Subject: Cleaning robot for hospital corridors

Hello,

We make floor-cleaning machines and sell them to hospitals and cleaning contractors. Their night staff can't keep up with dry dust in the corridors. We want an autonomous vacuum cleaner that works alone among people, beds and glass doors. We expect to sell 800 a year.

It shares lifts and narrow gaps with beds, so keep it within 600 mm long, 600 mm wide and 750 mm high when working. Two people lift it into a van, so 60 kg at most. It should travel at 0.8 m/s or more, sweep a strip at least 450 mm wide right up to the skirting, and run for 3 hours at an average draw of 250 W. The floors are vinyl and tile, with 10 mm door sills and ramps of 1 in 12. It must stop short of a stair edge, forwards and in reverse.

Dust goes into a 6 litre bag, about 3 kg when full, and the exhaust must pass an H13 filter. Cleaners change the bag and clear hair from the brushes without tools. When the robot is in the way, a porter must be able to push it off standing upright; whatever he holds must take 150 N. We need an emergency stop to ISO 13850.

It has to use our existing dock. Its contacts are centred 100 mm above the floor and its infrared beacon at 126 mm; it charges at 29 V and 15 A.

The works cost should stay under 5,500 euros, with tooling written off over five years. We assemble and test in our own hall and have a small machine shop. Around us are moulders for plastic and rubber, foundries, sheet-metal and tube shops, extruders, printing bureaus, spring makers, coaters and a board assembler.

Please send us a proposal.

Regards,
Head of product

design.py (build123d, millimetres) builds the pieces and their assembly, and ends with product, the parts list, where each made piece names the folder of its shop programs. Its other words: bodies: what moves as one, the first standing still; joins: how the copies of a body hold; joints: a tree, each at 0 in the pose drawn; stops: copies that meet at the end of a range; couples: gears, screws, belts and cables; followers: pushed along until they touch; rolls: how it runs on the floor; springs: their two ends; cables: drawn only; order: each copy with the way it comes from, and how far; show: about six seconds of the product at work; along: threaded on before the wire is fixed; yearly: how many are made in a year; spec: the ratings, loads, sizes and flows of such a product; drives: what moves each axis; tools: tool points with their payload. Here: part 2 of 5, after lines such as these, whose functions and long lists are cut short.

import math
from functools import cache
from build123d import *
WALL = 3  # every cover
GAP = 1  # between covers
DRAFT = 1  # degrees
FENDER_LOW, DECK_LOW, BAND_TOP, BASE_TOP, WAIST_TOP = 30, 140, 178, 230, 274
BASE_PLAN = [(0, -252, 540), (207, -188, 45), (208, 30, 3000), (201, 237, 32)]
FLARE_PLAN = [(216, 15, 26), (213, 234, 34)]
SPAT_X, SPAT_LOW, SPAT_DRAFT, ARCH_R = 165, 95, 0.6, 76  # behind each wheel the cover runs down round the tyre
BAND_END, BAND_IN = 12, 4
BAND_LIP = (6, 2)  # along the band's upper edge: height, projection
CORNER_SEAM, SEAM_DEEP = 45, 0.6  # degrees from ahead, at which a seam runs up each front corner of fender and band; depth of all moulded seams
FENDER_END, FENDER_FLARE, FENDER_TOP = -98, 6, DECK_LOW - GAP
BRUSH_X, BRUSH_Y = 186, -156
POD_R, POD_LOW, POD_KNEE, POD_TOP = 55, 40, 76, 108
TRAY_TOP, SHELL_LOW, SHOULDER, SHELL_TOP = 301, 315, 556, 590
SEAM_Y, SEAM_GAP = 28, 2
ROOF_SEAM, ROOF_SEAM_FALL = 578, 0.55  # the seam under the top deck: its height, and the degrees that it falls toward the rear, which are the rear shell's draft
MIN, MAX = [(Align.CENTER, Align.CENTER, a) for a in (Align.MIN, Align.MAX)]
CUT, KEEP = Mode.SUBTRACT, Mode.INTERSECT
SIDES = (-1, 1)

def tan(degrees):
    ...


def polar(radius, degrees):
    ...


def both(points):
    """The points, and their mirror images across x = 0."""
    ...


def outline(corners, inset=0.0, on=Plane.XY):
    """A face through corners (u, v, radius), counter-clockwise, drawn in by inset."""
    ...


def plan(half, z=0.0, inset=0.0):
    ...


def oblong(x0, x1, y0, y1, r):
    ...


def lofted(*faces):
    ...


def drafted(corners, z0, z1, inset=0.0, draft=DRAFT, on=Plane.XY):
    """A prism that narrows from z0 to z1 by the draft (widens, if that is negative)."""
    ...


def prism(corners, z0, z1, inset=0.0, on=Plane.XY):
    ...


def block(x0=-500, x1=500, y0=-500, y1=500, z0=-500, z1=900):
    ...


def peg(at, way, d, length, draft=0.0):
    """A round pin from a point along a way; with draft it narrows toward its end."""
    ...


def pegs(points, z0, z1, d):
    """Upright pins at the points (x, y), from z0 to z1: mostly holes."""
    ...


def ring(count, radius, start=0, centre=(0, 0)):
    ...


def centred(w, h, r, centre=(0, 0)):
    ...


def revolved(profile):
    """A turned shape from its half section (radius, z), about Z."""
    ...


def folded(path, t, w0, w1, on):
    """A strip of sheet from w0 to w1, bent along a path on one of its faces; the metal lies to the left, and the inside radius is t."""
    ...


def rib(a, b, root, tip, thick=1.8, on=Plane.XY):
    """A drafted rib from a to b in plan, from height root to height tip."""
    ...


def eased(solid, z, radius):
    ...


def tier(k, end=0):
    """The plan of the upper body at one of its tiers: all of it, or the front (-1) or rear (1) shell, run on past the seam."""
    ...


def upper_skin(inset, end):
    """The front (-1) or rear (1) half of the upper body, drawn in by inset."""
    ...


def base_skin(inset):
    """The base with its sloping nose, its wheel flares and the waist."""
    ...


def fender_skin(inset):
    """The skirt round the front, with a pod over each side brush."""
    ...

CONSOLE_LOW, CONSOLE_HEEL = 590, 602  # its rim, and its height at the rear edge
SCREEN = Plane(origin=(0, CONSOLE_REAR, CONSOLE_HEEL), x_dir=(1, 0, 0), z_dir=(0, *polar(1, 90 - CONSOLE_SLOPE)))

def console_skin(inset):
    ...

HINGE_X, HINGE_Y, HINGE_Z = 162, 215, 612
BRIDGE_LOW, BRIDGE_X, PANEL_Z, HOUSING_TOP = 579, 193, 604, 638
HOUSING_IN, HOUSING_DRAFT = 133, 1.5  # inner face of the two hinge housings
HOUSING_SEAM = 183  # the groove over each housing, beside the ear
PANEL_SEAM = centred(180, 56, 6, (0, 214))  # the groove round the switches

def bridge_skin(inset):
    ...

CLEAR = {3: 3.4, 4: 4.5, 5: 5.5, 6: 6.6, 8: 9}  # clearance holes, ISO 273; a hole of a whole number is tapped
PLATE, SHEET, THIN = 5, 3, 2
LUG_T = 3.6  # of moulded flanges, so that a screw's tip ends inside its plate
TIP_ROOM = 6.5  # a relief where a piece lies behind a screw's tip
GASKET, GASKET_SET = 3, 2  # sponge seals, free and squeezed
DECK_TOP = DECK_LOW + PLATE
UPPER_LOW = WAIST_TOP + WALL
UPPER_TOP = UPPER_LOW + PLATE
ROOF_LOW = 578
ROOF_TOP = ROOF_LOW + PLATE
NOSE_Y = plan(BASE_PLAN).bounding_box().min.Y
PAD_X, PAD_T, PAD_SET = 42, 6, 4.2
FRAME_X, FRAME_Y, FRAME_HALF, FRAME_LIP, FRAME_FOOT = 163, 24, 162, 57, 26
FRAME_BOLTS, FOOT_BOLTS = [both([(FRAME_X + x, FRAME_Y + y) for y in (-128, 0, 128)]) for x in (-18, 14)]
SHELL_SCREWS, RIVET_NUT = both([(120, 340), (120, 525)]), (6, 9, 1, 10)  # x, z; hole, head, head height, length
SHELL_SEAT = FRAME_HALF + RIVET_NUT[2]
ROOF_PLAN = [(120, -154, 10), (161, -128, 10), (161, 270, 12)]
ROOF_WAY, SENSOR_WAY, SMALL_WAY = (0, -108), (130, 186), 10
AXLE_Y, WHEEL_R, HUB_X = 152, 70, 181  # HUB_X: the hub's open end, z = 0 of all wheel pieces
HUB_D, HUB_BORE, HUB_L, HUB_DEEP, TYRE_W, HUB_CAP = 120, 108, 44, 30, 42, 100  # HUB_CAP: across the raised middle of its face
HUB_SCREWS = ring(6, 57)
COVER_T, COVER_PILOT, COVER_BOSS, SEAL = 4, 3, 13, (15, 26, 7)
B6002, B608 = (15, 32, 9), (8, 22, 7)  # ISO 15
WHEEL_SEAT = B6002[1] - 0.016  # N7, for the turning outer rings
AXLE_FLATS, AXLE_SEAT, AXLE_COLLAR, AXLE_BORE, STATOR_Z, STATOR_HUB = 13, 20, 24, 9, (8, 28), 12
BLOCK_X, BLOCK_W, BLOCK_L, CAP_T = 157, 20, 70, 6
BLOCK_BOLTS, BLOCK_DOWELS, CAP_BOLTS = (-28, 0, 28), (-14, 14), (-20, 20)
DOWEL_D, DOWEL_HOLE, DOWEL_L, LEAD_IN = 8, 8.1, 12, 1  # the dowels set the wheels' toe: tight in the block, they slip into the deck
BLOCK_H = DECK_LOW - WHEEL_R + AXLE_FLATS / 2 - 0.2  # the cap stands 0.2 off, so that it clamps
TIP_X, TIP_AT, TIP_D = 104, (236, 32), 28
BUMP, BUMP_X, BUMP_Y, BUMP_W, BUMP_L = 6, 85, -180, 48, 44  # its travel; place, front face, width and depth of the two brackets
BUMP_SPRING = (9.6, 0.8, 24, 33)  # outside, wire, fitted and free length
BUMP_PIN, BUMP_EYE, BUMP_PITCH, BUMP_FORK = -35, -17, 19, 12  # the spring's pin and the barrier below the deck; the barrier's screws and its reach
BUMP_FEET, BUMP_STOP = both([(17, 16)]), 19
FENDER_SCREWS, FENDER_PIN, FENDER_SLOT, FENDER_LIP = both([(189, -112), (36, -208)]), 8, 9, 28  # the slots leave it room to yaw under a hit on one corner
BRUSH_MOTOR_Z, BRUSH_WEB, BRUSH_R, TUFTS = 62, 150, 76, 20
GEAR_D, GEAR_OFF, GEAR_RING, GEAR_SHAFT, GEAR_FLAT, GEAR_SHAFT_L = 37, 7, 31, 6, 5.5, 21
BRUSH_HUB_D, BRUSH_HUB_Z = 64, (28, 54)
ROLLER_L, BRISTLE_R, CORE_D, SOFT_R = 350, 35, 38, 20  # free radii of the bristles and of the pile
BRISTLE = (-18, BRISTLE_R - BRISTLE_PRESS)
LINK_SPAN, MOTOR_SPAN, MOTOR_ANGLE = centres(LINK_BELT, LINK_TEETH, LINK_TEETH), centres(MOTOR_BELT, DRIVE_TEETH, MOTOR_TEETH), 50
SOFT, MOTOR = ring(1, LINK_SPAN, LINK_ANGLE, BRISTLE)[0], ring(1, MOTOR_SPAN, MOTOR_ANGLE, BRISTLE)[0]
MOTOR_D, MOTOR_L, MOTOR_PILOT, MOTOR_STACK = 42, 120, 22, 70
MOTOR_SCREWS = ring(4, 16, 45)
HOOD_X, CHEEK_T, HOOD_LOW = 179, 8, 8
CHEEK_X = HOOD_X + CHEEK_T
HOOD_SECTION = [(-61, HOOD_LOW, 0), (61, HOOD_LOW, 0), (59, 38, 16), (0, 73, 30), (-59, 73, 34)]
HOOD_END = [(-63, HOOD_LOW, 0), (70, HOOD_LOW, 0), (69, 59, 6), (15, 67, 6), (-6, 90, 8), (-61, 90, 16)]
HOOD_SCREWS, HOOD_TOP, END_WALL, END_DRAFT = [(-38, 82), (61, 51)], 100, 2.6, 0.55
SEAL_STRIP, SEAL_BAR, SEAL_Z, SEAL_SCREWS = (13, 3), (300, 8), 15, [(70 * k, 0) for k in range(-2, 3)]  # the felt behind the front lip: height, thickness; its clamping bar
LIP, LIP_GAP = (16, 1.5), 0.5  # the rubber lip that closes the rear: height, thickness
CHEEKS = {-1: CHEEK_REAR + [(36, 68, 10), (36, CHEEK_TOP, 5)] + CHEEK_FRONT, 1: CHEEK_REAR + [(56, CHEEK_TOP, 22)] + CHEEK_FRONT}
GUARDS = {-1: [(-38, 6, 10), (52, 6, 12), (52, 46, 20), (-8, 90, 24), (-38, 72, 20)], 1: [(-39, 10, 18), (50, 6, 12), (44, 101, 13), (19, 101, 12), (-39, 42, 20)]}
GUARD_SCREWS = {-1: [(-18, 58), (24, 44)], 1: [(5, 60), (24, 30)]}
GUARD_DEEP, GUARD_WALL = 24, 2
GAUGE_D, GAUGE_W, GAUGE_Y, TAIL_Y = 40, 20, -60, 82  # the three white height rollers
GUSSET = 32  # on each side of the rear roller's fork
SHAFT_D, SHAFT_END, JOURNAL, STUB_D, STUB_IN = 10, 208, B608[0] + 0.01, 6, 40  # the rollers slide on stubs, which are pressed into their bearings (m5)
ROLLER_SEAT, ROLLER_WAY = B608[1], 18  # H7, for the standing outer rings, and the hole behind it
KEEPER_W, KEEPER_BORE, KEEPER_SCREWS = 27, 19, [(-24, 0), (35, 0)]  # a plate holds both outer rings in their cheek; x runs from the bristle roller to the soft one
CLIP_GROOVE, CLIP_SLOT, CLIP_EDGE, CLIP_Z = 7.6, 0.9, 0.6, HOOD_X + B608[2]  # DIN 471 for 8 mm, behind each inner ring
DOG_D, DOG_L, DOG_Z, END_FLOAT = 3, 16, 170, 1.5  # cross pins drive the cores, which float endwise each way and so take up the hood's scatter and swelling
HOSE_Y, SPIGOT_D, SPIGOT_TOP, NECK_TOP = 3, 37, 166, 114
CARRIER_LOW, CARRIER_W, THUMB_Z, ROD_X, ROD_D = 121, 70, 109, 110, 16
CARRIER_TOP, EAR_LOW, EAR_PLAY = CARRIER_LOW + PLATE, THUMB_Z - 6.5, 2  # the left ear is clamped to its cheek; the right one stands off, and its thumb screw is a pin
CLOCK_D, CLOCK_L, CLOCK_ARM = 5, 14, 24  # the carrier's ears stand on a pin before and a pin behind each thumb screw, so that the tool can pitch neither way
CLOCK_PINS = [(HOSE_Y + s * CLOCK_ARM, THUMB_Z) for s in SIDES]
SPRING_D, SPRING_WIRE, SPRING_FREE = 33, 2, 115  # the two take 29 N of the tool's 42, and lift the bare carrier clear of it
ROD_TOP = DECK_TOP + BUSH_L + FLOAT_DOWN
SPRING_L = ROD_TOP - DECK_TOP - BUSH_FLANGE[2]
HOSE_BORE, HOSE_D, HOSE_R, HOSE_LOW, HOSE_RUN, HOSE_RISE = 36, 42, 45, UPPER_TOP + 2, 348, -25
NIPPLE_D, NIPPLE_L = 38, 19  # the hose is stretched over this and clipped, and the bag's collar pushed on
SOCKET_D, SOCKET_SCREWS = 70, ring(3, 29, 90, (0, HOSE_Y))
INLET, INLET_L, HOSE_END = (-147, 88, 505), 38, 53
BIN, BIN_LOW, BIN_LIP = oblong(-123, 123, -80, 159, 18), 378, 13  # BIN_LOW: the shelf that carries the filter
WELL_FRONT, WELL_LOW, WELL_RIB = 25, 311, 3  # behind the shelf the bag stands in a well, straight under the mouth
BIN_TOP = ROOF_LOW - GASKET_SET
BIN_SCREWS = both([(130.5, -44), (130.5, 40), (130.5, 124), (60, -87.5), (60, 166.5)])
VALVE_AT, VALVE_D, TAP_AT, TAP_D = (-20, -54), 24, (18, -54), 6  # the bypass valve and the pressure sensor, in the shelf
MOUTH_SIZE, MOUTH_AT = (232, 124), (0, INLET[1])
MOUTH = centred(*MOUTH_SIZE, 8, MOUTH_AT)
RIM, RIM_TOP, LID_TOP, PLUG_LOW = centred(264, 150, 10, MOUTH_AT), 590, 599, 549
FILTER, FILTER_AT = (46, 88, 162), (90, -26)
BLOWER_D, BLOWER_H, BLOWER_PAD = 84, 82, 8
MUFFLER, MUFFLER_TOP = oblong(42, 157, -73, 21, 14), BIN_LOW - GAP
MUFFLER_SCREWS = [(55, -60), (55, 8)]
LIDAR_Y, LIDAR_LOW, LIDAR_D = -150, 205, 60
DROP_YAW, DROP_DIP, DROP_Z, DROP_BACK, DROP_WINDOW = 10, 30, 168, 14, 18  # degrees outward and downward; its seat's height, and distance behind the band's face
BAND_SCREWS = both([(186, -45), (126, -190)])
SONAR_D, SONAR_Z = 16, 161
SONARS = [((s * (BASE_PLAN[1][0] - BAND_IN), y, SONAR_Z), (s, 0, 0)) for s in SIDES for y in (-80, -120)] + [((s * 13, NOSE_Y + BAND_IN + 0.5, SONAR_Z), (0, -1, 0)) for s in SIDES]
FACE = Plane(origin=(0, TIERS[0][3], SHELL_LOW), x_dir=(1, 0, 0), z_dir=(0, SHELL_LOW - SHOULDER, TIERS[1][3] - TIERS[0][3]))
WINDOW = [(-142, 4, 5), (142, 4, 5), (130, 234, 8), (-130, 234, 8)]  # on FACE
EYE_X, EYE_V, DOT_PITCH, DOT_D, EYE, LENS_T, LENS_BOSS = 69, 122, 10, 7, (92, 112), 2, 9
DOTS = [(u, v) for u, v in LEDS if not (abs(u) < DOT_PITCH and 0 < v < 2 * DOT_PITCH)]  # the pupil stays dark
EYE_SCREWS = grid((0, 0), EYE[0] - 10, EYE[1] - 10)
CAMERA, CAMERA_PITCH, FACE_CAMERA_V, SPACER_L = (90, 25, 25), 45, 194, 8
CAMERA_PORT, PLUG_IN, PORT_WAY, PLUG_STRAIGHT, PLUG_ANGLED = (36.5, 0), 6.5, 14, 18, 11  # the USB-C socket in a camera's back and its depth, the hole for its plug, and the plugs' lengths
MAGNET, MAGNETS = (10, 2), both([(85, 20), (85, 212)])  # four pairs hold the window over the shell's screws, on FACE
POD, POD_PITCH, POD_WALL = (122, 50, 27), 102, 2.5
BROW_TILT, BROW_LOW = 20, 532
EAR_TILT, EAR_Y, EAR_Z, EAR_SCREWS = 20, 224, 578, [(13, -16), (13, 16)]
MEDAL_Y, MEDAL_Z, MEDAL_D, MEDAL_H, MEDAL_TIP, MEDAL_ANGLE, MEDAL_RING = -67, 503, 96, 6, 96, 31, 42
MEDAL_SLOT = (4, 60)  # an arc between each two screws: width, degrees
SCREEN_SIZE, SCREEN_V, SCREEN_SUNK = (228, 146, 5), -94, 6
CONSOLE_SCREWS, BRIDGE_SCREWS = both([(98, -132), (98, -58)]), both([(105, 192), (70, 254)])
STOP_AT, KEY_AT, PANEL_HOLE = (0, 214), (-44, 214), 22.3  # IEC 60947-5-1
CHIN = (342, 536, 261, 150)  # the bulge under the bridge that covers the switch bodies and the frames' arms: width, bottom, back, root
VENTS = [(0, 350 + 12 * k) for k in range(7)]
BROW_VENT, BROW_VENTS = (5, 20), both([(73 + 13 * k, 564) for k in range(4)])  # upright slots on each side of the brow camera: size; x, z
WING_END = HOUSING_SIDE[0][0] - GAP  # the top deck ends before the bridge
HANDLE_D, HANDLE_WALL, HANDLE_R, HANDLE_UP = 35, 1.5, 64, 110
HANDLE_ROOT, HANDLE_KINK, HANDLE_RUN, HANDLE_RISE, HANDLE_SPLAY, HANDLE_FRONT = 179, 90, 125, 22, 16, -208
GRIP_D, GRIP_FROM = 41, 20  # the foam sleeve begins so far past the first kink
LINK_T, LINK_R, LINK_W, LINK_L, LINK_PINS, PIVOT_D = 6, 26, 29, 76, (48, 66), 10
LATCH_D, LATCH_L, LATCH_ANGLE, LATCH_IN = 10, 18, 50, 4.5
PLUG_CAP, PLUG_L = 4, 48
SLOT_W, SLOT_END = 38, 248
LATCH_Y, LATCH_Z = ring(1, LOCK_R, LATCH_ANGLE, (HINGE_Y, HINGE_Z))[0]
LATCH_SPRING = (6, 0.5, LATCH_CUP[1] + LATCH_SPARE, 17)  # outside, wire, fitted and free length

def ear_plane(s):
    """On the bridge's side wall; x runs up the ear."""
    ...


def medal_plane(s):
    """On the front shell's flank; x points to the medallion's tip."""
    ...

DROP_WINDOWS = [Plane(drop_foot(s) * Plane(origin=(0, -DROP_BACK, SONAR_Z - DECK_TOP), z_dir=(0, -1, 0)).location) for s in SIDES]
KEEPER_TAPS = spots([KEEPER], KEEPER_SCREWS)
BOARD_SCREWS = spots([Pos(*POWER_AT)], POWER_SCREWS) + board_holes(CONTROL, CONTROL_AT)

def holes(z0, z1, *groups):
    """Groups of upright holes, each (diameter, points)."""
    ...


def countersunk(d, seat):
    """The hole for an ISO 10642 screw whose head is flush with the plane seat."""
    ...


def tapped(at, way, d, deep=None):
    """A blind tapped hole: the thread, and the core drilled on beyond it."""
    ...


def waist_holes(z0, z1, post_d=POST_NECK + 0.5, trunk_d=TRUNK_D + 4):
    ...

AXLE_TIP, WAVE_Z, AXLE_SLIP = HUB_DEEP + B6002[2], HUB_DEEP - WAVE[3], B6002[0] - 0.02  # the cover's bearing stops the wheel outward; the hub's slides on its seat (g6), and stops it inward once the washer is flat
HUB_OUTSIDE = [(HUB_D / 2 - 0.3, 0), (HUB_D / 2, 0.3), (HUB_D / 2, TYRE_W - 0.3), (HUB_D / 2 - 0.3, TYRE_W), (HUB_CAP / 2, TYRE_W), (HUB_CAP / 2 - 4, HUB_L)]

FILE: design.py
HUB_INSIDE = [(HUB_BORE / 2 + 0.4, 0), (HUB_BORE / 2, 0.4), (HUB_BORE / 2, HUB_DEEP), (16.5, HUB_DEEP), (WHEEL_SEAT / 2, HUB_DEEP + 0.5), (WHEEL_SEAT / 2, AXLE_TIP), (13, AXLE_TIP), (13, AXLE_TIP + 1)]


def make_hub():
    with BuildPart() as hub:
        add(revolved([*HUB_OUTSIDE, (0, HUB_L), (0, AXLE_TIP + 1), *HUB_INSIDE[::-1]]))
        add([tapped((x, y, 0), (0, 0, 1), 3) for x, y in HUB_SCREWS], mode=CUT)
    return hub.part


BEARING_Z = COVER_PILOT - B6002[2]
COVER_OUTSIDE = [(20, -COVER_BOSS), (21, 1 - COVER_BOSS), (21, -COVER_T), (HUB_D / 2 - 0.5, -COVER_T), (HUB_D / 2, 0.5 - COVER_T), (HUB_D / 2, 0), (HUB_BORE / 2 - 0.03, 0), (HUB_BORE / 2 - 0.03, COVER_PILOT - 0.5), (HUB_BORE / 2 - 0.53, COVER_PILOT)]
COVER_INSIDE = [(16.5, COVER_PILOT), (WHEEL_SEAT / 2, COVER_PILOT - 0.5), (WHEEL_SEAT / 2, BEARING_Z), (SEAL[1] / 2, BEARING_Z), (SEAL[1] / 2, -COVER_BOSS)]


def make_hub_cover():
    with BuildPart() as cover:
        add(revolved(COVER_OUTSIDE + COVER_INSIDE))
        add(holes(-COVER_T, 0, (CLEAR[3], HUB_SCREWS)), mode=CUT)
    return cover.part


def make_tyre():
    with BuildPart() as tyre:
        with BuildSketch(Plane.XZ):
            add(outline([(HUB_D / 2, 0, 0), (WHEEL_R, 0, 7), (WHEEL_R, TYRE_W, 7), (HUB_D / 2, TYRE_W, 0)]))
        revolve(axis=Axis.Z)
    return tyre.part


AXLE_SLOT = (B6002[0] + 0.1, AXLE_FLATS - 0.2)
DOWEL_REAMED, DOWEL_DRILLED = DOWEL_L - PLATE + 1.5, DOWEL_L - PLATE + 3


def make_axle_block():
    half, deep, r = AXLE_SLOT[0] / 2, AXLE_SLOT[1], DOWEL_D / 2
    seat = revolved([(0, 0), (r, 0), (r, -DOWEL_REAMED), (r - 0.1, -DOWEL_REAMED), (r - 0.1, -DOWEL_DRILLED), (0, -DOWEL_DRILLED - 0.6 * (r - 0.1))])
    flank = [(half + LEAD_IN, 0), (half, LEAD_IN), (half, deep)]
    with BuildPart() as mount:
        Box(BLOCK_L, BLOCK_W, BLOCK_H, align=MIN)
        add(prism([(x, z, 0) for x, z in flank + [(-x, z) for x, z in flank[::-1]]], -BLOCK_W, BLOCK_W, on=Plane.XZ), mode=CUT)
        add([tapped((x, 0, BLOCK_H), (0, 0, -1), 6) for x in BLOCK_BOLTS] + [tapped((x, 0, 0), (0, 0, 1), 6) for x in CAP_BOLTS], mode=CUT)
        add([Pos(x, 0, BLOCK_H) * seat for x in BLOCK_DOWELS], mode=CUT)
    return mount.part


def make_axle_cap():
    with BuildPart() as cap:
        with BuildSketch():
            RectangleRounded(60, BLOCK_W, 3)
            with Locations(*[(x, 0) for x in CAP_BOLTS]):
                Circle(CLEAR[6] / 2, mode=CUT)
        extrude(amount=CAP_T)
    return cap.part


def barrel(d, edge):
    """The outside of a small roller with bevelled rims."""
    return [(d / 2 - edge[0], 0), (d / 2, edge[1]), (d / 2, GAUGE_W - 0.4 - edge[1]), (d / 2 - edge[0], GAUGE_W - 0.4)]


ROLLER_BORE = 8.2
TIP_PROFILE, GAUGE_PROFILE = barrel(TIP_D, (2, 2)), barrel(GAUGE_D, (4, 6))


def small_roller(profile):
    with BuildPart() as roller:
        add(revolved([(ROLLER_BORE / 2, 0), *profile, (ROLLER_BORE / 2, profile[-1][1])]))
    return roller.part


def make_tip_roller():
    return small_roller(TIP_PROFILE)


def make_height_roller():
    return small_roller(GAUGE_PROFILE)


# ---------------------------------------------------------------- side brushes and floor tool
def d_shaft(z0, z1, play=0.0, draft=0.0):
    flat = Plane(origin=(GEAR_FLAT - GEAR_SHAFT / 2 + play, 0, z0), z_dir=(1, 0, -tan(draft)))
    return peg((0, 0, z0), (0, 0, 1), GEAR_SHAFT + 2 * play, z1 - z0, -draft).split(flat, Keep.BOTTOM)


BRUSH_SEAT = BRUSH_MOTOR_Z - GEAR_SHAFT_L - 10.5  # for the thumb screw into the motor's shaft: so low, fingertips reach its head


def make_brush_hub():
    low, top = BRUSH_HUB_Z
    r, tip = BRUSH_HUB_D / 2, BRUSH_MOTOR_Z - GEAR_SHAFT_L
    with BuildPart() as hub:
        add(revolved([(r, low), (r - 0.3, low + 10), (14, top - 1), (0, top - 1), (0, BRUSH_SEAT), (4.2, BRUSH_SEAT), (4.3, tip - 2.5), (5.3, tip - 2.5), (5.5, top - 3.5), (13, top - 3.5), (r - 2.8, low + 8.8), (r - 2.5, low)]))
        add([d_shaft(tip, top, 0.02, 0.55), peg((0, 0, tip), (0, 0, -1), CLEAR[3] + 0.2, tip - BRUSH_SEAT, 0.55)], mode=CUT)
    return hub.part


def hood_skin(inset):
    """The hood is open at both ends, so that the rollers slide out."""
    foot = lambda low, high: (low[0] - inset * (high[0] - low[0]) / (high[1] - low[1]), HOOD_LOW - inset, 0)
    section = [foot(HOOD_SECTION[0], HOOD_SECTION[-1]), foot(*HOOD_SECTION[1:3]), *HOOD_SECTION[2:]]
    with BuildPart() as skin:
        add(prism(section, -HOOD_X - inset, HOOD_X + inset, inset, Plane.YZ))
        add(peg((0, HOSE_Y, 40), (0, 0, 1), SPIGOT_D + 2 - 1.6 * inset, NECK_TOP - 40, 0.55))
    return skin.part.solid()


def hood_wall(s, z):
    """The inside of the hood's front (-1) or rear (1) wall at a height; its z axis points out through the wall, and y up."""
    (y0, z0, _), (y1, z1, _) = HOOD_SECTION[1:3] if s > 0 else (HOOD_SECTION[0], HOOD_SECTION[-1])
    lean = (y1 - y0) / (z1 - z0)
    return Plane(origin=(0, y0 + lean * (z - z0), z), x_dir=(-s, 0, 0), z_dir=(0, s, -s * lean)).offset(-WALL)


SEAL_SEAT, LIP_SEAT = hood_wall(-1, SEAL_Z), hood_wall(1, LIP_GAP + LIP[0] / 2)
SEAL_HOLES = [SEAL_SEAT.from_local_coords((*p, WALL)) for p in SEAL_SCREWS]


def hood_moulding():
    with BuildPart() as hood:
        add(hood_skin(0))
        end = prism(HOOD_END, HOOD_X - 5, HOOD_X, on=Plane.YZ) - drafted(centred(2 * HOOD_X, 300, 0), HOOD_TOP, HOOD_LOW, END_WALL, END_DRAFT)
        add([end, end.mirror(Plane.YZ)])
        for s in SIDES:  # fork of the rear height roller
            lug = prism([(55, HOOD_LOW, 0), (TAIL_Y + 12, HOOD_LOW, 0), (TAIL_Y + 11, 31, 10), (50, 38, 0)], -20, 20, on=Plane.YZ)
            add(lug & drafted(centred(3.6, 300, 0, (s * (GAUGE_W / 2 + 2), 0)), HOOD_LOW, 60, draft=0.6))
            gusset = [(s * (GAUGE_W / 2 + 2), 59, 0), (s * (GAUGE_W / 2 + 2 + GUSSET), 59, 0), (s * (GAUGE_W / 2 + 2), 59 + GUSSET, 0)]
            add(drafted(gusset[::s], HOOD_LOW, HOOD_LOW + WALL))
        add(hood_skin(WALL), mode=CUT)
    return hood.part


def make_hood():
    with BuildPart() as hood:
        add(hood_moulding())
        add([peg((-200, y, z), (1, 0, 0), CLEAR[4], 400) for y, z in HOOD_SCREWS] + [peg((-20, TAIL_Y, GAUGE_D / 2), (1, 0, 0), 8, 40)], mode=CUT)
        add([SEAL_SEAT * p for p in pegs(SEAL_SCREWS, -1, WALL + 1, CLEAR[3])], mode=CUT)
    return hood.part


def strip(length, width, t, centre=(0, 0), hole=0):
    """A flat strip with round corners; with a hole's size, it has one for each screw of the front lip."""
    with BuildPart() as piece:
        with BuildSketch():
            with Locations(centre):
                RectangleRounded(length, width, 1.5)
            if hole:
                with Locations(*SEAL_SCREWS):
                    Circle(hole / 2, mode=CUT)
        extrude(amount=t)
    return piece.part


def make_hood_seal():
    return strip(ROLLER_L, *SEAL_STRIP, (0, -1), CLEAR[3])  # it ends 7.5 above the floor, so that litter passes under it


def make_seal_bar():
    return strip(*SEAL_BAR, THIN, hole=3)


def make_hood_lip():
    return strip(2 * HOOD_X - GAP, *LIP)


THUMB_FIT = 6.2
THUMB_HOLE = {-1: THUMB_FIT, 1: 6}  # the right thumb screw slides in its cheek, the left one is tapped into it


def cheek(s):
    """A side plate, seen from the robot's left (x is the product's y, y its z); it lies from z = 0 toward s."""
    with BuildPart() as plate:
        add(prism(CHEEKS[s], 0, s * CHEEK_T))
        r, way = ROLLER_SEAT / 2, ROLLER_WAY / 2
        seat = revolved([(0, 0), (r + 0.4, 0), (r, s * 0.4), (r, s * B608[2]), (way, s * B608[2]), (way, s * CHEEK_T), (0, s * CHEEK_T)])
        add([Pos(*at) * seat for at in (BRISTLE, SOFT)], mode=CUT)
        add(holes(0, s * CHEEK_T, (3, KEEPER_TAPS), (4, HOOD_SCREWS + GUARD_SCREWS[s]), (6, [(GAUGE_Y, GAUGE_D / 2)]), (THUMB_HOLE[s], [(HOSE_Y, THUMB_Z)]), (CLOCK_D, CLOCK_PINS)), mode=CUT)
        if s > 0:
            screws = [(MOTOR[0] + u, MOTOR[1] + v) for u, v in MOTOR_SCREWS]
            add(holes(0, CHEEK_T, (MOTOR_PILOT + 0.1, [MOTOR]), (CLEAR[3], screws)) + pegs(screws, CHEEK_T - 3.5, CHEEK_T, 6), mode=CUT)
    return plate.part


def make_left_cheek():
    return cheek(1)


def make_right_cheek():
    return cheek(-1)


def make_bearing_plate():
    front, rear = KEEPER_SCREWS[0][0] - 6, LINK_SPAN + KEEPER_W / 2
    with BuildPart() as plate:
        with BuildSketch():
            with Locations(((front + rear) / 2, 0)):
                SlotOverall(rear - front, KEEPER_W)
        extrude(amount=THIN)
        add(holes(0, THIN, (KEEPER_BORE, [(0, 0), (LINK_SPAN, 0)]), (CLEAR[3], KEEPER_SCREWS)), mode=CUT)
    return plate.part


def guard_skin(s, inset):
    top = s * (GUARD_DEEP - inset)
    return eased(drafted(GUARDS[s], 0, top, inset), top, 4 - inset)


def guard(s):
    with BuildPart() as cover:
        add(guard_skin(s, 0))
        add(guard_skin(s, GUARD_WALL), mode=CUT)
        add([peg((u, v, s * (GUARD_DEEP - 1)), (0, 0, -s), 8.6, GUARD_DEEP - 1, 0.6) for u, v in GUARD_SCREWS[s]])
        add([peg((u, v, s * GUARD_DEEP), (0, 0, -s), 5, GUARD_DEEP, 0.6) for u, v in GUARD_SCREWS[s]], mode=CUT)
    return cover.part


def make_left_guard():
    return guard(1)


def make_right_guard():
    return guard(-1)


STUB_NOSE = [(SHAFT_D / 2 - LEAD_IN, HOOD_X - STUB_IN), (SHAFT_D / 2, HOOD_X - STUB_IN + LEAD_IN)]
STUB_SEAT = [(SHAFT_D / 2, HOOD_X), (JOURNAL / 2, HOOD_X), (JOURNAL / 2, CLIP_Z + CLIP_SLOT + CLIP_EDGE), (JOURNAL / 2 - 0.3, CLIP_Z + CLIP_SLOT + CLIP_EDGE + 0.3)]
DRIVE_END = STUB_SEAT + [(STUB_D / 2 - 0.015, STUB_SEAT[-1][1]), (STUB_D / 2 - 0.015, SHAFT_END - 0.5), (STUB_D / 2 - 0.5, SHAFT_END)]
SHAFT_FLAT = (0.5, CHEEK_X + 2, CHEEK_X + 8)  # for the pulley's set screw: depth, from, to


def stub(end, flat):
    """It stays in its cheek; z runs outward from the middle of the tool."""
    profile = STUB_NOSE + end
    with BuildPart() as shaft:
        add(revolved([(0, profile[0][1]), *profile, (0, profile[-1][1])]))
        add([peg((-SHAFT_D, 0, DOG_Z), (1, 0, 0), DOG_D, 2 * SHAFT_D), tube(SHAFT_D, CLIP_GROOVE, CLIP_Z, CLIP_Z + CLIP_SLOT)], mode=CUT)
        if flat:
            add(block(STUB_D / 2 - SHAFT_FLAT[0], 10, -10, 10, *SHAFT_FLAT[1:]), mode=CUT)
    return shaft.part


def make_drive_stub():
    return stub(DRIVE_END, True)


def make_idler_stub():
    return stub(STUB_SEAT, False)


SPIGOT_SCREWS, SPIGOT_INSIDE = both([(33, 0)]), SPIGOT_D - 4.6


def make_carrier():
    left, right, half = CHEEK_X, -CHEEK_X - EAR_PLAY, CARRIER_W / 2
    thumb, ear = THUMB_Z - CARRIER_LOW, EAR_LOW - CARRIER_LOW
    with BuildPart() as carrier:
        add(folded([(right, ear), (right, 0), (left, 0), (left, ear)], PLATE, -half, half, Plane.XZ))
        add(holes(0, PLATE, (SPIGOT_D + 2, [(0, 0)]), (CLEAR[8], both([(ROD_X, 0)])), (4, SPIGOT_SCREWS)), mode=CUT)
        add([peg((left, 0, thumb), (1, 0, 0), THUMB_FIT, PLATE), peg((right, 0, thumb), (-1, 0, 0), 6, PLATE)], mode=CUT)
        slot = CLOCK_D / 2 + 0.2
        flank = [(slot + 2, ear - 1, 0), (slot, ear + 2, 0), (slot, thumb + CLOCK_D / 2, 2)]
        mouth = prism(flank + [(-u, v, r) for u, v, r in flank[::-1]], -200, 200, on=Plane.YZ)
        add([Pos(Y=s * CLOCK_ARM) * mouth for s in SIDES], mode=CUT)  # these come down on the cheeks' pins
    return carrier.part


def make_spigot():
    high = SPIGOT_TOP - CARRIER_LOW
    with BuildPart() as spigot:
        add([drafted(centred(80, 54, 14), 0, -WALL), peg((0, 0, 0), (0, 0, 1), SPIGOT_D + 0.6, high, 0.55)])
        add([peg((0, 0, -WALL), (0, 0, 1), SPIGOT_INSIDE + 0.6, high + WALL, 0.55), *pegs(SPIGOT_SCREWS, -WALL, 0, CLEAR[4])], mode=CUT)
    return spigot.part


def make_neck_seal():
    return tube(50, SPIGOT_INSIDE, 0, PAD_T)  # the hood's neck presses into it


ROD_L, ROD_FLATS = ROD_TOP - CARRIER_TOP, (14, 2, 9)  # for a spanner, below the balls' track: across, from, to
ROD_END = [(ROD_D / 2 - LEAD_IN / 2, 0), (ROD_D / 2, 1.5 * LEAD_IN)]


def make_guide_rod():
    with BuildPart() as rod:
        add(revolved([(0, 0), *ROD_END, *[(r, ROD_L - z) for r, z in ROD_END[::-1]], (0, ROD_L)]))
        add([block(*sorted((s * ROD_FLATS[0] / 2, s * ROD_D)), z0=ROD_FLATS[1], z1=ROD_FLATS[2]) for s in SIDES], mode=CUT)
        add([tapped((0, 0, 0), (0, 0, 1), 8), tapped((0, 0, ROD_L), (0, 0, -1), 8)], mode=CUT)
    return rod.part


def tube(outer, inner, z0, z1):
    with BuildPart() as piece:
        add(revolved([(inner / 2, z0), (outer / 2, z0), (outer / 2, z1), (inner / 2, z1)]))
    return piece.part


def make_float_spring():
    return tube(SPRING_D, SPRING_D - 2 * SPRING_WIRE, 0, SPRING_L)


def make_latch_spring():
    outer, wire, fitted, _ = LATCH_SPRING
    return tube(outer, outer - 2 * wire, 0, fitted)


def make_bumper_spring():
    outer, wire, fitted, _ = BUMP_SPRING
    return tube(outer, outer - 2 * wire, 0, fitted)


# ---------------------------------------------------------------- air path
SOCKET_H, SOCKET_FOOT = HOSE_LOW - DECK_TOP - GASKET_SET, 7
SOCKET_FEET = [(x, y - HOSE_Y) for x, y in SOCKET_SCREWS]
SOCKET_INSIDE = [(21.4, 0), (19.1, SOCKET_H - 4), (16.5, SOCKET_H - 1), (16.2, SOCKET_H + NIPPLE_L)]
NIPPLE = [(NIPPLE_D / 2 + 0.1, 0), (NIPPLE_D / 2 - 0.1, NIPPLE_L - 4), (HOSE_BORE / 2 - 0.5, NIPPLE_L)]  # its cone enters the hose


def make_hose_socket():
    """A riser through the base: the hose is fitted to it above the upper plate, in reach of a hand."""
    with BuildPart() as socket:
        add(revolved([(SOCKET_D / 2, 0), (SOCKET_D / 2, 3), (24, 3), (21.6, SOCKET_H), *[(r, SOCKET_H + z) for r, z in NIPPLE], *SOCKET_INSIDE[::-1]]))
        add([peg((x, y, 0), (0, 0, -1), SOCKET_FOOT, GASKET_SET, DRAFT) for x, y in SOCKET_FEET])  # the screws clamp through these, not through the lip
        add(holes(-GASKET_SET, 3, (CLEAR[4], SOCKET_FEET)), mode=CUT)
    return socket.part


def make_spigot_lip():
    with BuildPart() as lip:
        add(tube(SOCKET_D + 2, SPIGOT_D - 1.5, 0, GASKET))  # rubs on the spigot
        add(holes(0, GASKET, (SOCKET_FOOT - 0.3, SOCKET_FEET)), mode=CUT)
    return lip.part


def bin_skin(inset):
    low = WELL_LOW + inset
    under_shelf = prism([(-200, 200, 0), (WELL_FRONT + (BIN_LOW - 200) * tan(DRAFT), 200, 0), (WELL_FRONT, BIN_LOW, 5), (-200, BIN_LOW, 0)], -200, 200, -inset, Plane.YZ)
    return eased(drafted(BIN, BIN_TOP, low, inset), low, 8 - inset) - under_shelf


def make_bin():
    with BuildPart() as chamber:
        add(bin_skin(0))
        add(prism(BIN, BIN_TOP - LUG_T, BIN_TOP, -BIN_LIP))
        add(bin_skin(WALL), mode=CUT)
        add([rib((x, 40), (x, 138), WELL_LOW + WALL - 1, WELL_LOW + WALL + WELL_RIB) for x in range(-90, 91, 30)])  # air passes under the bag
        add([peg((x, y, BIN_TOP), (0, 0, 1), 8, GASKET_SET, DRAFT) for x, y in BIN_SCREWS])  # these set the gasket's squeeze
        add(holes(BIN_TOP - LUG_T, ROOF_LOW, (CLEAR[4], BIN_SCREWS)) + holes(BIN_LOW, BIN_LOW + WALL, (34, [FILTER_AT]), (VALVE_D, [VALVE_AT]), (TAP_D, [TAP_AT])), mode=CUT)
        add(peg(INLET, (1, 0, 0), NIPPLE_D + 0.2, 40), mode=CUT)
    return chamber.part


def make_bin_gasket():
    with BuildPart() as gasket:
        add(prism(BIN, 0, GASKET, -WALL))  # runs inside the screws
        add(prism(BIN, 0, GASKET, WALL), mode=CUT)
    return gasket.part


BEAD = (3.5, 3, 1.5)  # round the mouth: how far out it lies, its width and height


def over_seam(rise):
    """All that lies above the seam under the top deck, from so far over its middle."""
    z = ROOF_SEAM + rise
    return prism([(0, z + SEAM_Y * tan(ROOF_SEAM_FALL), 0), (300, z - (300 - SEAM_Y) * tan(ROOF_SEAM_FALL), 0), (300, 700, 0), (0, 700, 0)], -300, 300, on=Plane.YZ)


def wing_skin(inset):
    return upper_skin(inset, 1) & block(y0=SEAM_Y + SEAM_GAP / 2, y1=WING_END)


def make_rim():
    """The top deck round the bag's mouth; the rear shell slides in under its wings."""
    with BuildPart() as rim:
        add(drafted(RIM, ROOF_TOP, RIM_TOP))
        add((wing_skin(0) - upper_skin(WALL, 1)) & over_seam(SEAM_GAP / 2))
        add(drafted(RIM, RIM_TOP, ROOF_TOP + WALL, WALL), mode=CUT)
        step, (out, wide, high) = ROOF_TOP + WALL, BEAD
        add(drafted(MOUTH, step, step + high, -out - wide, 15) - drafted(MOUTH, step, step + high, -out, -15))  # the lid seals on this bead
        add(drafted(MOUTH, ROOF_TOP, ROOF_TOP - 12, -WALL))
        add(drafted(MOUTH, ROOF_TOP - 12, RIM_TOP, 0, -DRAFT), mode=CUT)
    return rim.part


LID_SEAT = ROOF_TOP + WALL + BEAD[2] + GASKET_SET  # the suction draws the lid down so far, with about 100 N
PLUG_TAPER, PLUG_DISC = 14, 36  # degrees; the sunk disc in its bottom


def plug_skin(inset):
    low = PLUG_LOW + inset
    return eased(lofted(*[outline(centred(MOUTH_SIZE[0] - 4, MOUTH_SIZE[1] - 4, 16, MOUTH_AT), inset + (LID_SEAT - z) * tan(PLUG_TAPER), Plane.XY.offset(z)) for z in (LID_SEAT + 4, low)]), low, 4 - inset)


def make_lid_plug():
    with BuildPart() as plug:
        add(plug_skin(0))
        add(drafted(RIM, LID_TOP - WALL, LID_SEAT, 5))
        add([plug_skin(2.5), drafted(RIM, LID_TOP - WALL, LID_SEAT + 2.5, 7.5)], mode=CUT)
        add(peg((*MOUTH_AT, PLUG_LOW), (0, 0, 1), PLUG_DISC, SEAM_DEEP, 20), mode=CUT)
    return plug.part


def make_lid_gasket():
    with BuildPart() as gasket:
        add(prism(RIM, 0, GASKET, 5))
        add(prism(MOUTH, 0, GASKET, -1.5), mode=CUT)
    return gasket.part


def make_lid():
    with BuildPart() as lid:
        add(eased(drafted(RIM, RIM_TOP + 0.5, LID_TOP, 0.5, 3), LID_TOP, 4))
        add(eased(drafted(RIM, RIM_TOP + 0.5, LID_TOP - WALL, 0.5 + WALL, 3), LID_TOP - WALL, 1), mode=CUT)
        add(finger_well(WALL))
        add(finger_well(0), mode=CUT)
    return lid.part


def finger_well(grow):
    low = LID_TOP - 16 - grow
    return eased(drafted(centred(100, 34, 14, MOUTH_AT), LID_TOP - grow / 2, low, -grow, 10), low, 4 + grow)


def muffler_skin(inset):
    low = UPPER_TOP + inset
    return eased(drafted(MUFFLER, MUFFLER_TOP, low, inset, 0.7), low, 4 - inset)


def muffler_notches():
    """Two behind the foam, by which the air leaves toward the rear vents, and one for the blower's lead."""
    (x0, _, _), (x1, _, _) = MUFFLER[:2]
    notches = [(24, (x1, FILTER_AT[1] + s * 18), 52) for s in SIDES] + [(10, (x0, FILTER_AT[1]), 40)]
    return [drafted(centred(20, wide, 0, at), MUFFLER_TOP, MUFFLER_TOP - deep, draft=2) for wide, at, deep in notches]

def make_muffler():
    with BuildPart() as box:
        add(muffler_skin(0))
        add(muffler_skin(WALL), mode=CUT)
        add(muffler_notches(), mode=CUT)
        add(pegs(MUFFLER_SCREWS, UPPER_TOP, UPPER_TOP + WALL, CLEAR[4]), mode=CUT)
    return box.part


def make_blower_pad():
    return tube(76, 31, 0, BLOWER_PAD)  # the upper one also seals round the filter's spigot


# ---------------------------------------------------------------- covers
def spat_skin(inset, draft):
    top = DECK_LOW + 2
    base, flare = [lofted(plan(half, SPAT_LOW, inset + (top - SPAT_LOW) * tan(draft)), plan(half, top, inset)) for half in (BASE_PLAN, FLARE_PLAN)]
    return base + flare


def make_base_cover():
    between = drafted(oblong(-SPAT_X, SPAT_X, 0, 300, 0), SPAT_LOW, DECK_TOP, draft=10)
    with BuildPart() as cover:
        add(base_skin(0))
        add(base_skin(WALL), mode=CUT)
        add(spat_skin(0, SPAT_DRAFT) - [spat_skin(WALL, -SPAT_DRAFT), block(y1=AXLE_Y), between, peg((-300, AXLE_Y, WHEEL_R), (1, 0, 0), 2 * ARCH_R, 600)])
        top = BASE_TOP - WALL / 2
        add([rib((s * a[0], a[1]), (s * b[0], b[1]), top, top - 10) for s in SIDES for a, b in (((70, -170), (70, -72)), ((135, -170), (135, -24)), ((46, -120), (185, -120)))])
        add(drafted(oblong(-300, 300, -300, BAND_END, 0), BAND_TOP, DECK_LOW, 0, -DRAFT), mode=CUT)  # the sonar band lies here
        add(waist_holes(WAIST_TOP - WALL - 1, WAIST_TOP + 1) + pegs([(0, LIDAR_Y)], BASE_TOP - WALL - 1, BASE_TOP + 1, LIDAR_D + 2 * GAP), mode=CUT)
    return cover.part


def band_skin(inset, z0=DECK_LOW, z1=BAND_TOP):
    return lofted(*[plan(BASE_PLAN, z, BAND_IN + inset + (BAND_TOP - z) * tan(DRAFT)) for z in (z0, z1)])


def band_tabs():
    return [centred(40, 18, 6, (x + math.copysign(12, x), y)) if y > -100 else centred(18, 40, 6, (x, y - 12)) for x, y in BAND_SCREWS]


def corner_seams(skin):
    """An upright groove at each front corner, down to a skin."""
    x, y, r = BASE_PLAN[1]
    return [Pos(s * (x - r), y + r) * Rot(Z=s * CORNER_SEAM) * block(-GAP / 2, GAP / 2, -2 * r, 0, POD_TOP, BAND_TOP) - skin for s in SIDES]


def band_hollow():
    return [band_skin(WALL), band_skin(WALL - BAND_LIP[1], BAND_TOP - BAND_LIP[0] + WALL)]


def band_moulding():
    with BuildPart() as band:
        add(band_skin(0))
        add(corner_seams(band_skin(SEAM_DEEP)), mode=CUT)
        add(band_skin(-BAND_LIP[1], BAND_TOP - BAND_LIP[0]))
        add(band_hollow(), mode=CUT)
        add([drafted(t, DECK_TOP, DECK_TOP + LUG_T) & band_skin(WALL / 2) for t in band_tabs()])
        add(drafted(oblong(-300, 300, BAND_END - GAP, 300, 0), DECK_LOW, BAND_TOP), mode=CUT)
        add(pegs(BAND_SCREWS, DECK_TOP, DECK_TOP + LUG_T, CLEAR[4]), mode=CUT)
    return band.part


def make_sonar_band():
    with BuildPart() as band:
        add(band_moulding())
        add([Plane(origin=at, z_dir=way) * peg((0, 0, -8), (0, 0, 1), SONAR_D, 12) for at, way in SONARS], mode=CUT)
        add([window * peg((0, 0, -8), (0, 0, 1), DROP_WINDOW, 12) for window in DROP_WINDOWS], mode=CUT)
    return band.part


def brush_clearings():
    return [peg((s * BRUSH_X, BRUSH_Y, FENDER_LOW), (0, 0, 1), 2 * BRUSH_R + 10, POD_LOW - FENDER_LOW, 45) for s in SIDES]


def bumper_ribs(x):
    """Before each bracket: the spring's seat, the vane and two stops."""
    root, low, thick = FENDER_TOP - WALL, DECK_LOW - BUMP_L + 2, 2.4
    seat = BUMP_Y - BUMP_SPRING[2] - thick / 2 + (root - DECK_LOW - BUMP_PIN - BUMP_SPRING[0] / 2) * tan(0.6)
    ribs = [rib((x - 7, seat), (x + 7, seat), root, low, thick), rib((x, NOSE_Y - 5), (x, seat), root, low, thick - 0.2), rib((x, seat - 1), (x, BUMP_Y - BUMP_FORK - 0.5), root, DECK_LOW + BUMP_EYE - 7, thick - 0.4)]
    return [r & fender_skin(WALL / 2) for r in ribs + [rib((x + s * BUMP_STOP, NOSE_Y - 5), (x + s * BUMP_STOP, BUMP_Y - BUMP), root, low, thick) for s in SIDES]]


def make_fender():
    lip = (FENDER_TOP - WALL - 1, FENDER_TOP)
    with BuildPart() as fender:
        add(fender_skin(0))
        add([fender_skin(WALL), *corner_seams(fender_skin(SEAM_DEEP))], mode=CUT)
        add(drafted(oblong(-300, 300, FENDER_END, 400, 0), FENDER_LOW, DECK_LOW, 0, -DRAFT), mode=CUT)
        add(Solid.extrude(plan(BASE_PLAN, lip[0], FENDER_LIP), (0, 0, WALL + 2)), mode=CUT)
        add(brush_clearings() + [prism(centred(60, 44, 4, (s * 150, -162)), *lip) for s in SIDES], mode=CUT)  # room for the brushes, and for their brackets and leads
        with BuildSketch(Plane.XY.offset(lip[0])):
            with Locations(*[(x, y + (FENDER_PIN - FENDER_SLOT - BUMP) / 2) for x, y in FENDER_SCREWS]):
                SlotCenterToCenter(BUMP, FENDER_SLOT, rotation=90)
        extrude(amount=WALL + 1, mode=CUT)
        add([r for s in SIDES for r in bumper_ribs(s * BUMP_X)])
    return fender.part


STRIP_END, STRIP_IN, STRIP_WALL, STRIP_DEEP = 206, 5, 2.5, 11
TRAY_IN, TRAY_LEAN = 3, 9  # 1.5 more than the inset at its top; degrees


def tray_skin(inset):
    low, top = WAIST_TOP + inset, SHELL_LOW - GAP
    return eased(lofted(*[plan(tier(0), z, TRAY_IN + inset + (top - z) * tan(TRAY_LEAN) - 1.5) for z in (low, top)]), low, 5 - inset)


def make_belly_tray():
    with BuildPart() as tray:
        add(tray_skin(0))
        add(tray_skin(WALL), mode=CUT)
        stays = [((s * 193, y), (s * 215, y)) for s in SIDES for y in (-130, -40, 60, 160)] + [((x, -186), (x, -210)) for x in (-110, -40, 40, 110)]
        add([rib(a, b, UPPER_LOW - 1, TRAY_TOP, 2.2) & tray_skin(WALL / 2) for a, b in stays])  # these carry the light guide
        add(drafted(oblong(-300, 300, -300, STRIP_END, 0), TRAY_TOP, SHELL_LOW, 0, -DRAFT), mode=CUT)
        add(waist_holes(WAIST_TOP, UPPER_LOW), mode=CUT)
        add([peg((x, y, UPPER_LOW), (0, 0, -1), TIP_ROOM, 0.8, 5) for x, y in FOOT_BOLTS + MUFFLER_SCREWS + BOARD_SCREWS], mode=CUT)  # under the tips of screws
    return tray.part


def hoop(outer, inner, z0, z1, lean=(0, 0)):
    """A band round the upper body between two insets, open at the rear; lean: the draft of its two faces."""
    a, b = [lofted(plan(tier(0), z0, inset), plan(tier(0), z1, inset + (z1 - z0) * tan(d))) for inset, d in zip((outer, inner), lean)]
    return a - b - drafted(oblong(-300, 300, STRIP_END - GAP, 400, 0), z0 - 1, z1 + 1, 0, -DRAFT)


def make_light_guide():
    with BuildPart() as guide:
        add(hoop(STRIP_IN, STRIP_IN + STRIP_DEEP, TRAY_TOP, SHELL_LOW, (DRAFT, -DRAFT)))
        groove = [lofted(plan(tier(0), TRAY_TOP + STRIP_WALL, inset), plan(tier(0), SHELL_LOW + 1, inset + lean)) for inset, lean in ((STRIP_IN + STRIP_WALL + 0.2, -0.2), (STRIP_IN + STRIP_DEEP - STRIP_WALL - 0.2, 0.2))]
        add(groove[0] - groove[1], mode=CUT)  # the LED tape stands in this groove
    return guide.part


def well(at, way, length, hollow):
    """A hollow screw boss that rises from its seat at along way; hollow gives the room for the screw instead."""
    if hollow:
        return [peg(Vector(at) + Vector(way) * WALL, way, 9.5, length, -DRAFT), peg(at, way, CLEAR[4], WALL)]
    return [peg(at, way, 14.5, length, -DRAFT)]


def shell_wells(end, hollow):
    return [p for x, z in SHELL_SCREWS for p in well((x, FRAME_Y + end * SHELL_SEAT, z), (0, end, 0), 80, hollow)]


MEDAL_HOLES = [(CLEAR[3], ring(4, MEDAL_RING)), (10, ring(6, 14) + [(0, 0)])]  # screws, and the speaker's sound


def front_openings():
    """The seat of the face window with the pockets of its magnets, openings for eyes and cameras, vents, the seam under the top deck, and the screw wells."""
    openings = [centred(EYE[0] + 4, EYE[1] + 4, 6, (s * EYE_X, EYE_V)) for s in SIDES] + [centred(CAMERA[0] + 4, CAMERA[1] + 4, 6, (0, FACE_CAMERA_V))]
    brow = drafted(centred(POD[0] + 2 * GAP, 200, 4, (0, BROW_LOW + 100)), 140, 220, draft=-DRAFT, on=Plane.XZ)
    pockets = [FACE * peg((u, v, -WALL - 2 * MAGNET[1]), (0, 0, 1), MAGNET[0] + 0.2, 2 * MAGNET[1] + 1, -6) for u, v in MAGNETS]
    vents = [drafted(centred(*BROW_VENT, 2, at), 176, 192, draft=-DRAFT, on=Plane.XZ) for at in BROW_VENTS]
    seam = block(y1=SEAM_Y, z0=ROOF_SEAM - SEAM_GAP / 2, z1=ROOF_SEAM + SEAM_GAP / 2) - upper_skin(SEAM_DEEP, -1)
    return [drafted(WINDOW, 1, -WALL, -0.9, 8, FACE), *pockets, *vents, seam, *[drafted(o, -10, 0, 0, -6, FACE) for o in openings], brow, *shell_wells(-1, True)]


def front_moulding():
    with BuildPart() as shell:
        add(upper_skin(0, -1))
        add(upper_skin(WALL, -1), mode=CUT)
        add(drafted(WINDOW, -WALL / 2, -2 * WALL, -WALL - 0.3, 6, FACE))
        add([rib(a, b, 200, 183, on=Plane.XZ) & FACE * block(z1=-WALL - 1) for a, b in (((-100, 360), (100, 360)), ((0, 360), (0, 470)))])
        add([p & FACE * block(z1=-WALL - 1) for p in shell_wells(-1, False)])
        add([FACE * peg((u, v, -WALL - 1), (0, 0, -1), MAGNET[0] + 6, 2 * MAGNET[1] + 1.5, 6) for u, v in MAGNETS])
        add(front_openings(), mode=CUT)
        roof = [(126, -157, 10), (128.5, RIM[0][1] - GAP, 0), (RIM[1][0] + GAP, RIM[0][1] - GAP, 0), (RIM[1][0] + 2 * GAP, 60, 0)]
        add(Solid.extrude(plan(roof, ROOF_LOW), (0, 0, 22)), mode=CUT)  # under the console, and round the rim
        add(block(y0=SEAM_Y - SEAM_GAP / 2), mode=CUT)
    return shell.part


def make_front_shell():
    with BuildPart() as shell:
        add(front_moulding())
        add([medal_plane(s) * p for s in SIDES for p in holes(-WALL - 1, 1, *MEDAL_HOLES)], mode=CUT)
    return shell.part


def chin(inset):
    side = oblong(-CHIN[0] / 2, CHIN[0] / 2, CHIN[1], 640, 16)
    solid = drafted(side, -CHIN[3], inset - CHIN[2], inset, on=Plane.XZ)
    return solid.fillet(8 - inset, solid.faces().sort_by(Axis.Y)[-1].edges())


def rear_openings():
    """Screw wells, vents, and all above the seam: the shell slides off under top deck and bridge."""
    vents = [drafted(centred(150, 5, 2.4, at), -200, -250, 0.6, -0.7, Plane.XZ) for at in VENTS]
    return [*shell_wells(1, True), *vents, over_seam(-SEAM_GAP / 2)]


def make_rear_shell():
    with BuildPart() as shell:
        add([upper_skin(0, 1), chin(0)])
        add([upper_skin(WALL, 1), chin(WALL)], mode=CUT)
        add([p & upper_skin(WALL / 2, 1) for p in shell_wells(1, False)])
        add(rear_openings(), mode=CUT)
        add(block(y1=SEAM_Y + SEAM_GAP / 2), mode=CUT)
    return shell.part


def make_face_window():
    with BuildPart() as window:
        add(prism(WINDOW, 0, WALL))
        add(prism(centred(POD[0] + 2 * GAP, 100, 4, (0, BROW_LOW - SHELL_LOW + 50)), 0, WALL), mode=CUT)
        add(prism(centred(CAMERA[0] + GAP, CAMERA[1] + GAP, 6, (0, FACE_CAMERA_V)), 0, WALL), mode=CUT)
        add(pegs([(s * EYE_X + u, EYE_V + v) for s in SIDES for u, v in DOTS], 0, WALL, DOT_D), mode=CUT)
    return window.part


def make_eye_lens():
    with BuildPart() as lens:
        add(prism(centred(*EYE, 5), -LENS_T, 0))
        add([peg((u, v, 0), (0, 0, 1), DOT_D - 0.4, WALL - 0.2, 2) for u, v in DOTS])
        add([peg((u, v, -LENS_T), (0, 0, -1), 6.2, LENS_BOSS, 0.6) for u, v in EYE_SCREWS])
        add([peg((u, v, -LENS_T - LENS_BOSS), (0, 0, 1), 2.4, LENS_BOSS, 0.6) for u, v in EYE_SCREWS], mode=CUT)
    return lens.part


def medal_skin(inset, top):
    r = MEDAL_D / 2
    touch = math.degrees(math.acos(r / MEDAL_TIP))
    with BuildPart() as skin:
        add(peg((0, 0, 0), (0, 0, 1), MEDAL_D - 2 * inset, top, 8))
        add(drafted([(MEDAL_TIP + 4, 0, 4), (*polar(r - 1, touch), 0), (-20, 0, 0), (*polar(r - 1, -touch), 0)], 0, top - 1.5, inset, 8))
    return skin.part.solid()


def make_medallion():
    with BuildPart() as medal:
        add(medal_skin(0, MEDAL_H))
        add(medal_skin(2, MEDAL_H - 2), mode=CUT)
        add([peg((u, v, MEDAL_H - 1), (0, 0, -1), 7, MEDAL_H - 1, DRAFT) for u, v in ring(4, MEDAL_RING)])
        add(peg((0, 0, MEDAL_H - 1), (0, 0, -1), 74, 3.4, 8))
        add(peg((0, 0, MEDAL_H), (0, 0, -1), 70, 2.4, 20), mode=CUT)  # the sunk speaker grille
        add(holes(0, MEDAL_H - 2, (3.5, [p for k in range(1, 6) for p in ring(6 * k, 5.8 * k)] + [(0, 0)])), mode=CUT)
        add([peg((u, v, MEDAL_H), (0, 0, -1), CLEAR[3] + 0.2, MEDAL_H, DRAFT) for u, v in ring(4, MEDAL_RING)], mode=CUT)
        with BuildSketch(Plane.XY.offset(MEDAL_H - 2)):
            for k in range(4):
                SlotArc(Edge.make_three_point_arc(*[polar(MEDAL_RING - 1, 45 + 90 * k + a * MEDAL_SLOT[1] / 2) for a in (-1, 0, 1)]), MEDAL_SLOT[0])
        extrude(amount=2, mode=CUT)
    return medal.part


def pod_skin(inset):
    top = POD[2] - inset
    return eased(drafted(centred(*POD[:2], 12), 0, top, inset, 3), top, 6 - inset)


def make_camera_pod():
    with BuildPart() as pod:
        add(pod_skin(0))
        add(pod_skin(POD_WALL), mode=CUT)
        add([peg((x, 0, POD[2] - 2), (0, 0, -1), 8, POD[2] - 2, 0.6) for x, _ in both([(POD_PITCH / 2, 0)])])
        add([peg((x, 0, 0), (0, 0, 1), 4, 3) for x, _ in both([(POD_PITCH / 2, 0)])], mode=CUT)
        add([peg((x, 0, 3), (0, 0, 1), 4, POD[2] - 5.5, 0.6) for x, _ in both([(POD_PITCH / 2, 0)])], mode=CUT)  # for a heat-set insert
        add(prism(centred(CAMERA[0] + GAP, CAMERA[1] + GAP, 6), POD[2] - POD_WALL - 1, POD[2]), mode=CUT)
    return pod.part


def make_ear_plate():
    with BuildPart() as plate:
        add(prism(centred(*POD[:2], 12), 0, SHEET))
        add(holes(0, SHEET, (3, EAR_SCREWS), (PORT_WAY, [CAMERA_PORT])), mode=CUT)
        add([countersunk(3, Plane(origin=(x, 0, 0), z_dir=(0, 0, -1))) for x, _ in both([(CAMERA_PITCH / 2, 0), (POD_PITCH / 2, 0)])], mode=CUT)
    return plate.part


def screen_recess(grow):
    floor = -SCREEN_SUNK - SCREEN_SIZE[2] - grow
    return drafted(centred(SCREEN_SIZE[0] + GAP, SCREEN_SIZE[1] + GAP, 8, (0, SCREEN_V)), floor, -0.3 * grow + (not grow), -0.6 * grow, -32, SCREEN)


def console_wells(hollow, below):
    return [p & SCREEN * block(z1=-SCREEN_SUNK - below) for x, y in CONSOLE_SCREWS for p in well((x, y, ROOF_TOP), (0, 0, 1), 70, hollow)]


def screen_way():
    return drafted(centred(80, 60, 8, ROOF_WAY), CONSOLE_LOW, 660, draft=-DRAFT)


def make_console():
    with BuildPart() as console:
        add(console_skin(0))
        add(console_skin(WALL), mode=CUT)
        add(screen_recess(WALL))
        add(console_wells(False, SCREEN_SIZE[2] + 1))
        add([screen_recess(0), *console_wells(True, 0), screen_way()], mode=CUT)
    return console.part


EAR_HOLES = [(CLEAR[3], p) for p in EAR_SCREWS] + [(PORT_WAY, CAMERA_PORT)]


def bridge_moulding():
    with BuildPart() as bridge:
        add(bridge_skin(0))
        add(bridge_skin(WALL), mode=CUT)
        add(prism(oblong(-ROOF_PLAN[2][0] - 0.5, ROOF_PLAN[2][0] + 0.5, 100, 200, 0), BRIDGE_LOW, ROOF_TOP), mode=CUT)  # the front wall stands on the top plate
        add([p for x, y in BRIDGE_SCREWS for p in well((x, y, ROOF_TOP), (0, 0, 1), PANEL_Z - ROOF_TOP - 1, False)])
        add([p for x, y in BRIDGE_SCREWS for p in well((x, y, ROOF_TOP), (0, 0, 1), PANEL_Z - ROOF_TOP, True)], mode=CUT)
        add([drafted(oblong(s * HINGE_X - SLOT_W / 2, s * HINGE_X + SLOT_W / 2, 100, SLOT_END, 12), BRIDGE_LOW - 1, 650, draft=-0.6) for s in SIDES], mode=CUT)
        add(pegs([STOP_AT, KEY_AT], PANEL_Z - WALL, PANEL_Z, PANEL_HOLE), mode=CUT)
        add([block(s * HOUSING_SEAM - GAP / 2, s * HOUSING_SEAM + GAP / 2, z0=BRIDGE_LOW) - bridge_skin(SEAM_DEEP) for s in SIDES], mode=CUT)
        add(prism(PANEL_SEAM, PANEL_Z - SEAM_DEEP, PANEL_Z) - prism(PANEL_SEAM, PANEL_Z - SEAM_DEEP, PANEL_Z, GAP), mode=CUT)
    return bridge.part


KNOB_HOLE = 5.5


def make_bridge():
    with BuildPart() as bridge:
        add(bridge_moulding())
        add([ear_plane(s) * peg((*p, 1), (0, 0, -1), d, WALL + 2) for s in SIDES for d, p in EAR_HOLES], mode=CUT)
        add(peg((-HOUSING_IN, LATCH_Y, LATCH_Z), (-1, 0, 0), KNOB_HOLE, 2 * WALL), mode=CUT)  # for the latch's knob
    return bridge.part


# ---------------------------------------------------------------- handle; the pivot is the origin of link and pedestal
HANDLE_LEG = [(HINGE_X, HANDLE_ROOT, HINGE_Z), (HINGE_X, HANDLE_KINK, HINGE_Z), (HINGE_X + HANDLE_SPLAY, HANDLE_KINK - HANDLE_RUN, HINGE_Z + HANDLE_RISE), (HINGE_X + HANDLE_SPLAY, HANDLE_FRONT, HINGE_Z + HANDLE_RISE)]
HANDLE_PATH = HANDLE_LEG + [(-x, y, z) for x, y, z in HANDLE_LEG[::-1]]
HANDLE_PINS = [(s * HINGE_X, HINGE_Y - u, HINGE_Z) for s in SIDES for u in LINK_PINS]


def pipe(points, radius, outer, inner):
    """A tube along straights through the points, bent to a radius at each corner."""
    points, edges = [Vector(p) for p in points], []
    at = points[0]
    for before, corner, after in zip(points, points[1:], points[2:]):
        a, b = (corner - before).normalized(), (after - corner).normalized()
        reach = radius * tan(a.get_angle(b) / 2)
        edges += [Edge.make_line(at, corner - a * reach), Edge.make_tangent_arc(corner - a * reach, a, corner + b * reach)]
        at = corner + b * reach
    start = Plane(origin=points[0], z_dir=points[1] - points[0])
    return Solid.sweep(Face(Wire.make_circle(outer / 2, start), [Wire.make_circle(inner / 2, start)]), Wire(edges + [Edge.make_line(at, points[-1])]))


def make_handle():
    with BuildPart() as handle:
        add(pipe(HANDLE_PATH, HANDLE_R, HANDLE_D, HANDLE_D - 2 * HANDLE_WALL))
        add([peg((x - HANDLE_D / 2 - 1, y, z), (1, 0, 0), 5, HANDLE_D + 2) for x, y, z in HANDLE_PINS], mode=CUT)
    return handle.part


def make_handle_grip():
    kink, knee = map(Vector, HANDLE_LEG[1:3])
    leg = [tuple(kink + (knee - kink).normalized() * GRIP_FROM), *HANDLE_LEG[2:]]
    with BuildPart() as grip:
        add(pipe(leg + [(-x, y, z) for x, y, z in leg[::-1]], HANDLE_R, GRIP_D, HANDLE_D - 0.4))  # it is stretched over the tube
    return grip.part


PLUG_R = HANDLE_D / 2 - HANDLE_WALL - 0.2
PLUG_PROFILE = [(HANDLE_D / 2 - 1.5, -PLUG_CAP), (HANDLE_D / 2, 1.5 - PLUG_CAP), (HANDLE_D / 2, 0), (PLUG_R, 0), (PLUG_R, PLUG_L - 1), (PLUG_R - 1, PLUG_L)]
PLUG_SLOT, PLUG_SLIT = LINK_L - HINGE_Y + HANDLE_ROOT + 1, LINK_T + 0.2
PLUG_PINS = [u - HINGE_Y + HANDLE_ROOT for u in LINK_PINS]


def make_handle_plug():
    with BuildPart() as plug:
        add(revolved([(0, -PLUG_CAP), *PLUG_PROFILE, (0, PLUG_L)]))
        flank = [(PLUG_SLIT / 2 + LEAD_IN, -PLUG_CAP), (PLUG_SLIT / 2, LEAD_IN - PLUG_CAP), (PLUG_SLIT / 2, PLUG_SLOT)]
        add(prism([(x, z, 0) for x, z in flank + [(-x, z) for x, z in flank[::-1]]], -HANDLE_D, HANDLE_D, on=Plane.XZ), mode=CUT)
        add([peg((-20, 0, z), (1, 0, 0), 5, 40) for z in PLUG_PINS], mode=CUT)
    return plug.part


LINK_BORE, LATCH_HOLE = 12, LATCH_D + 0.2
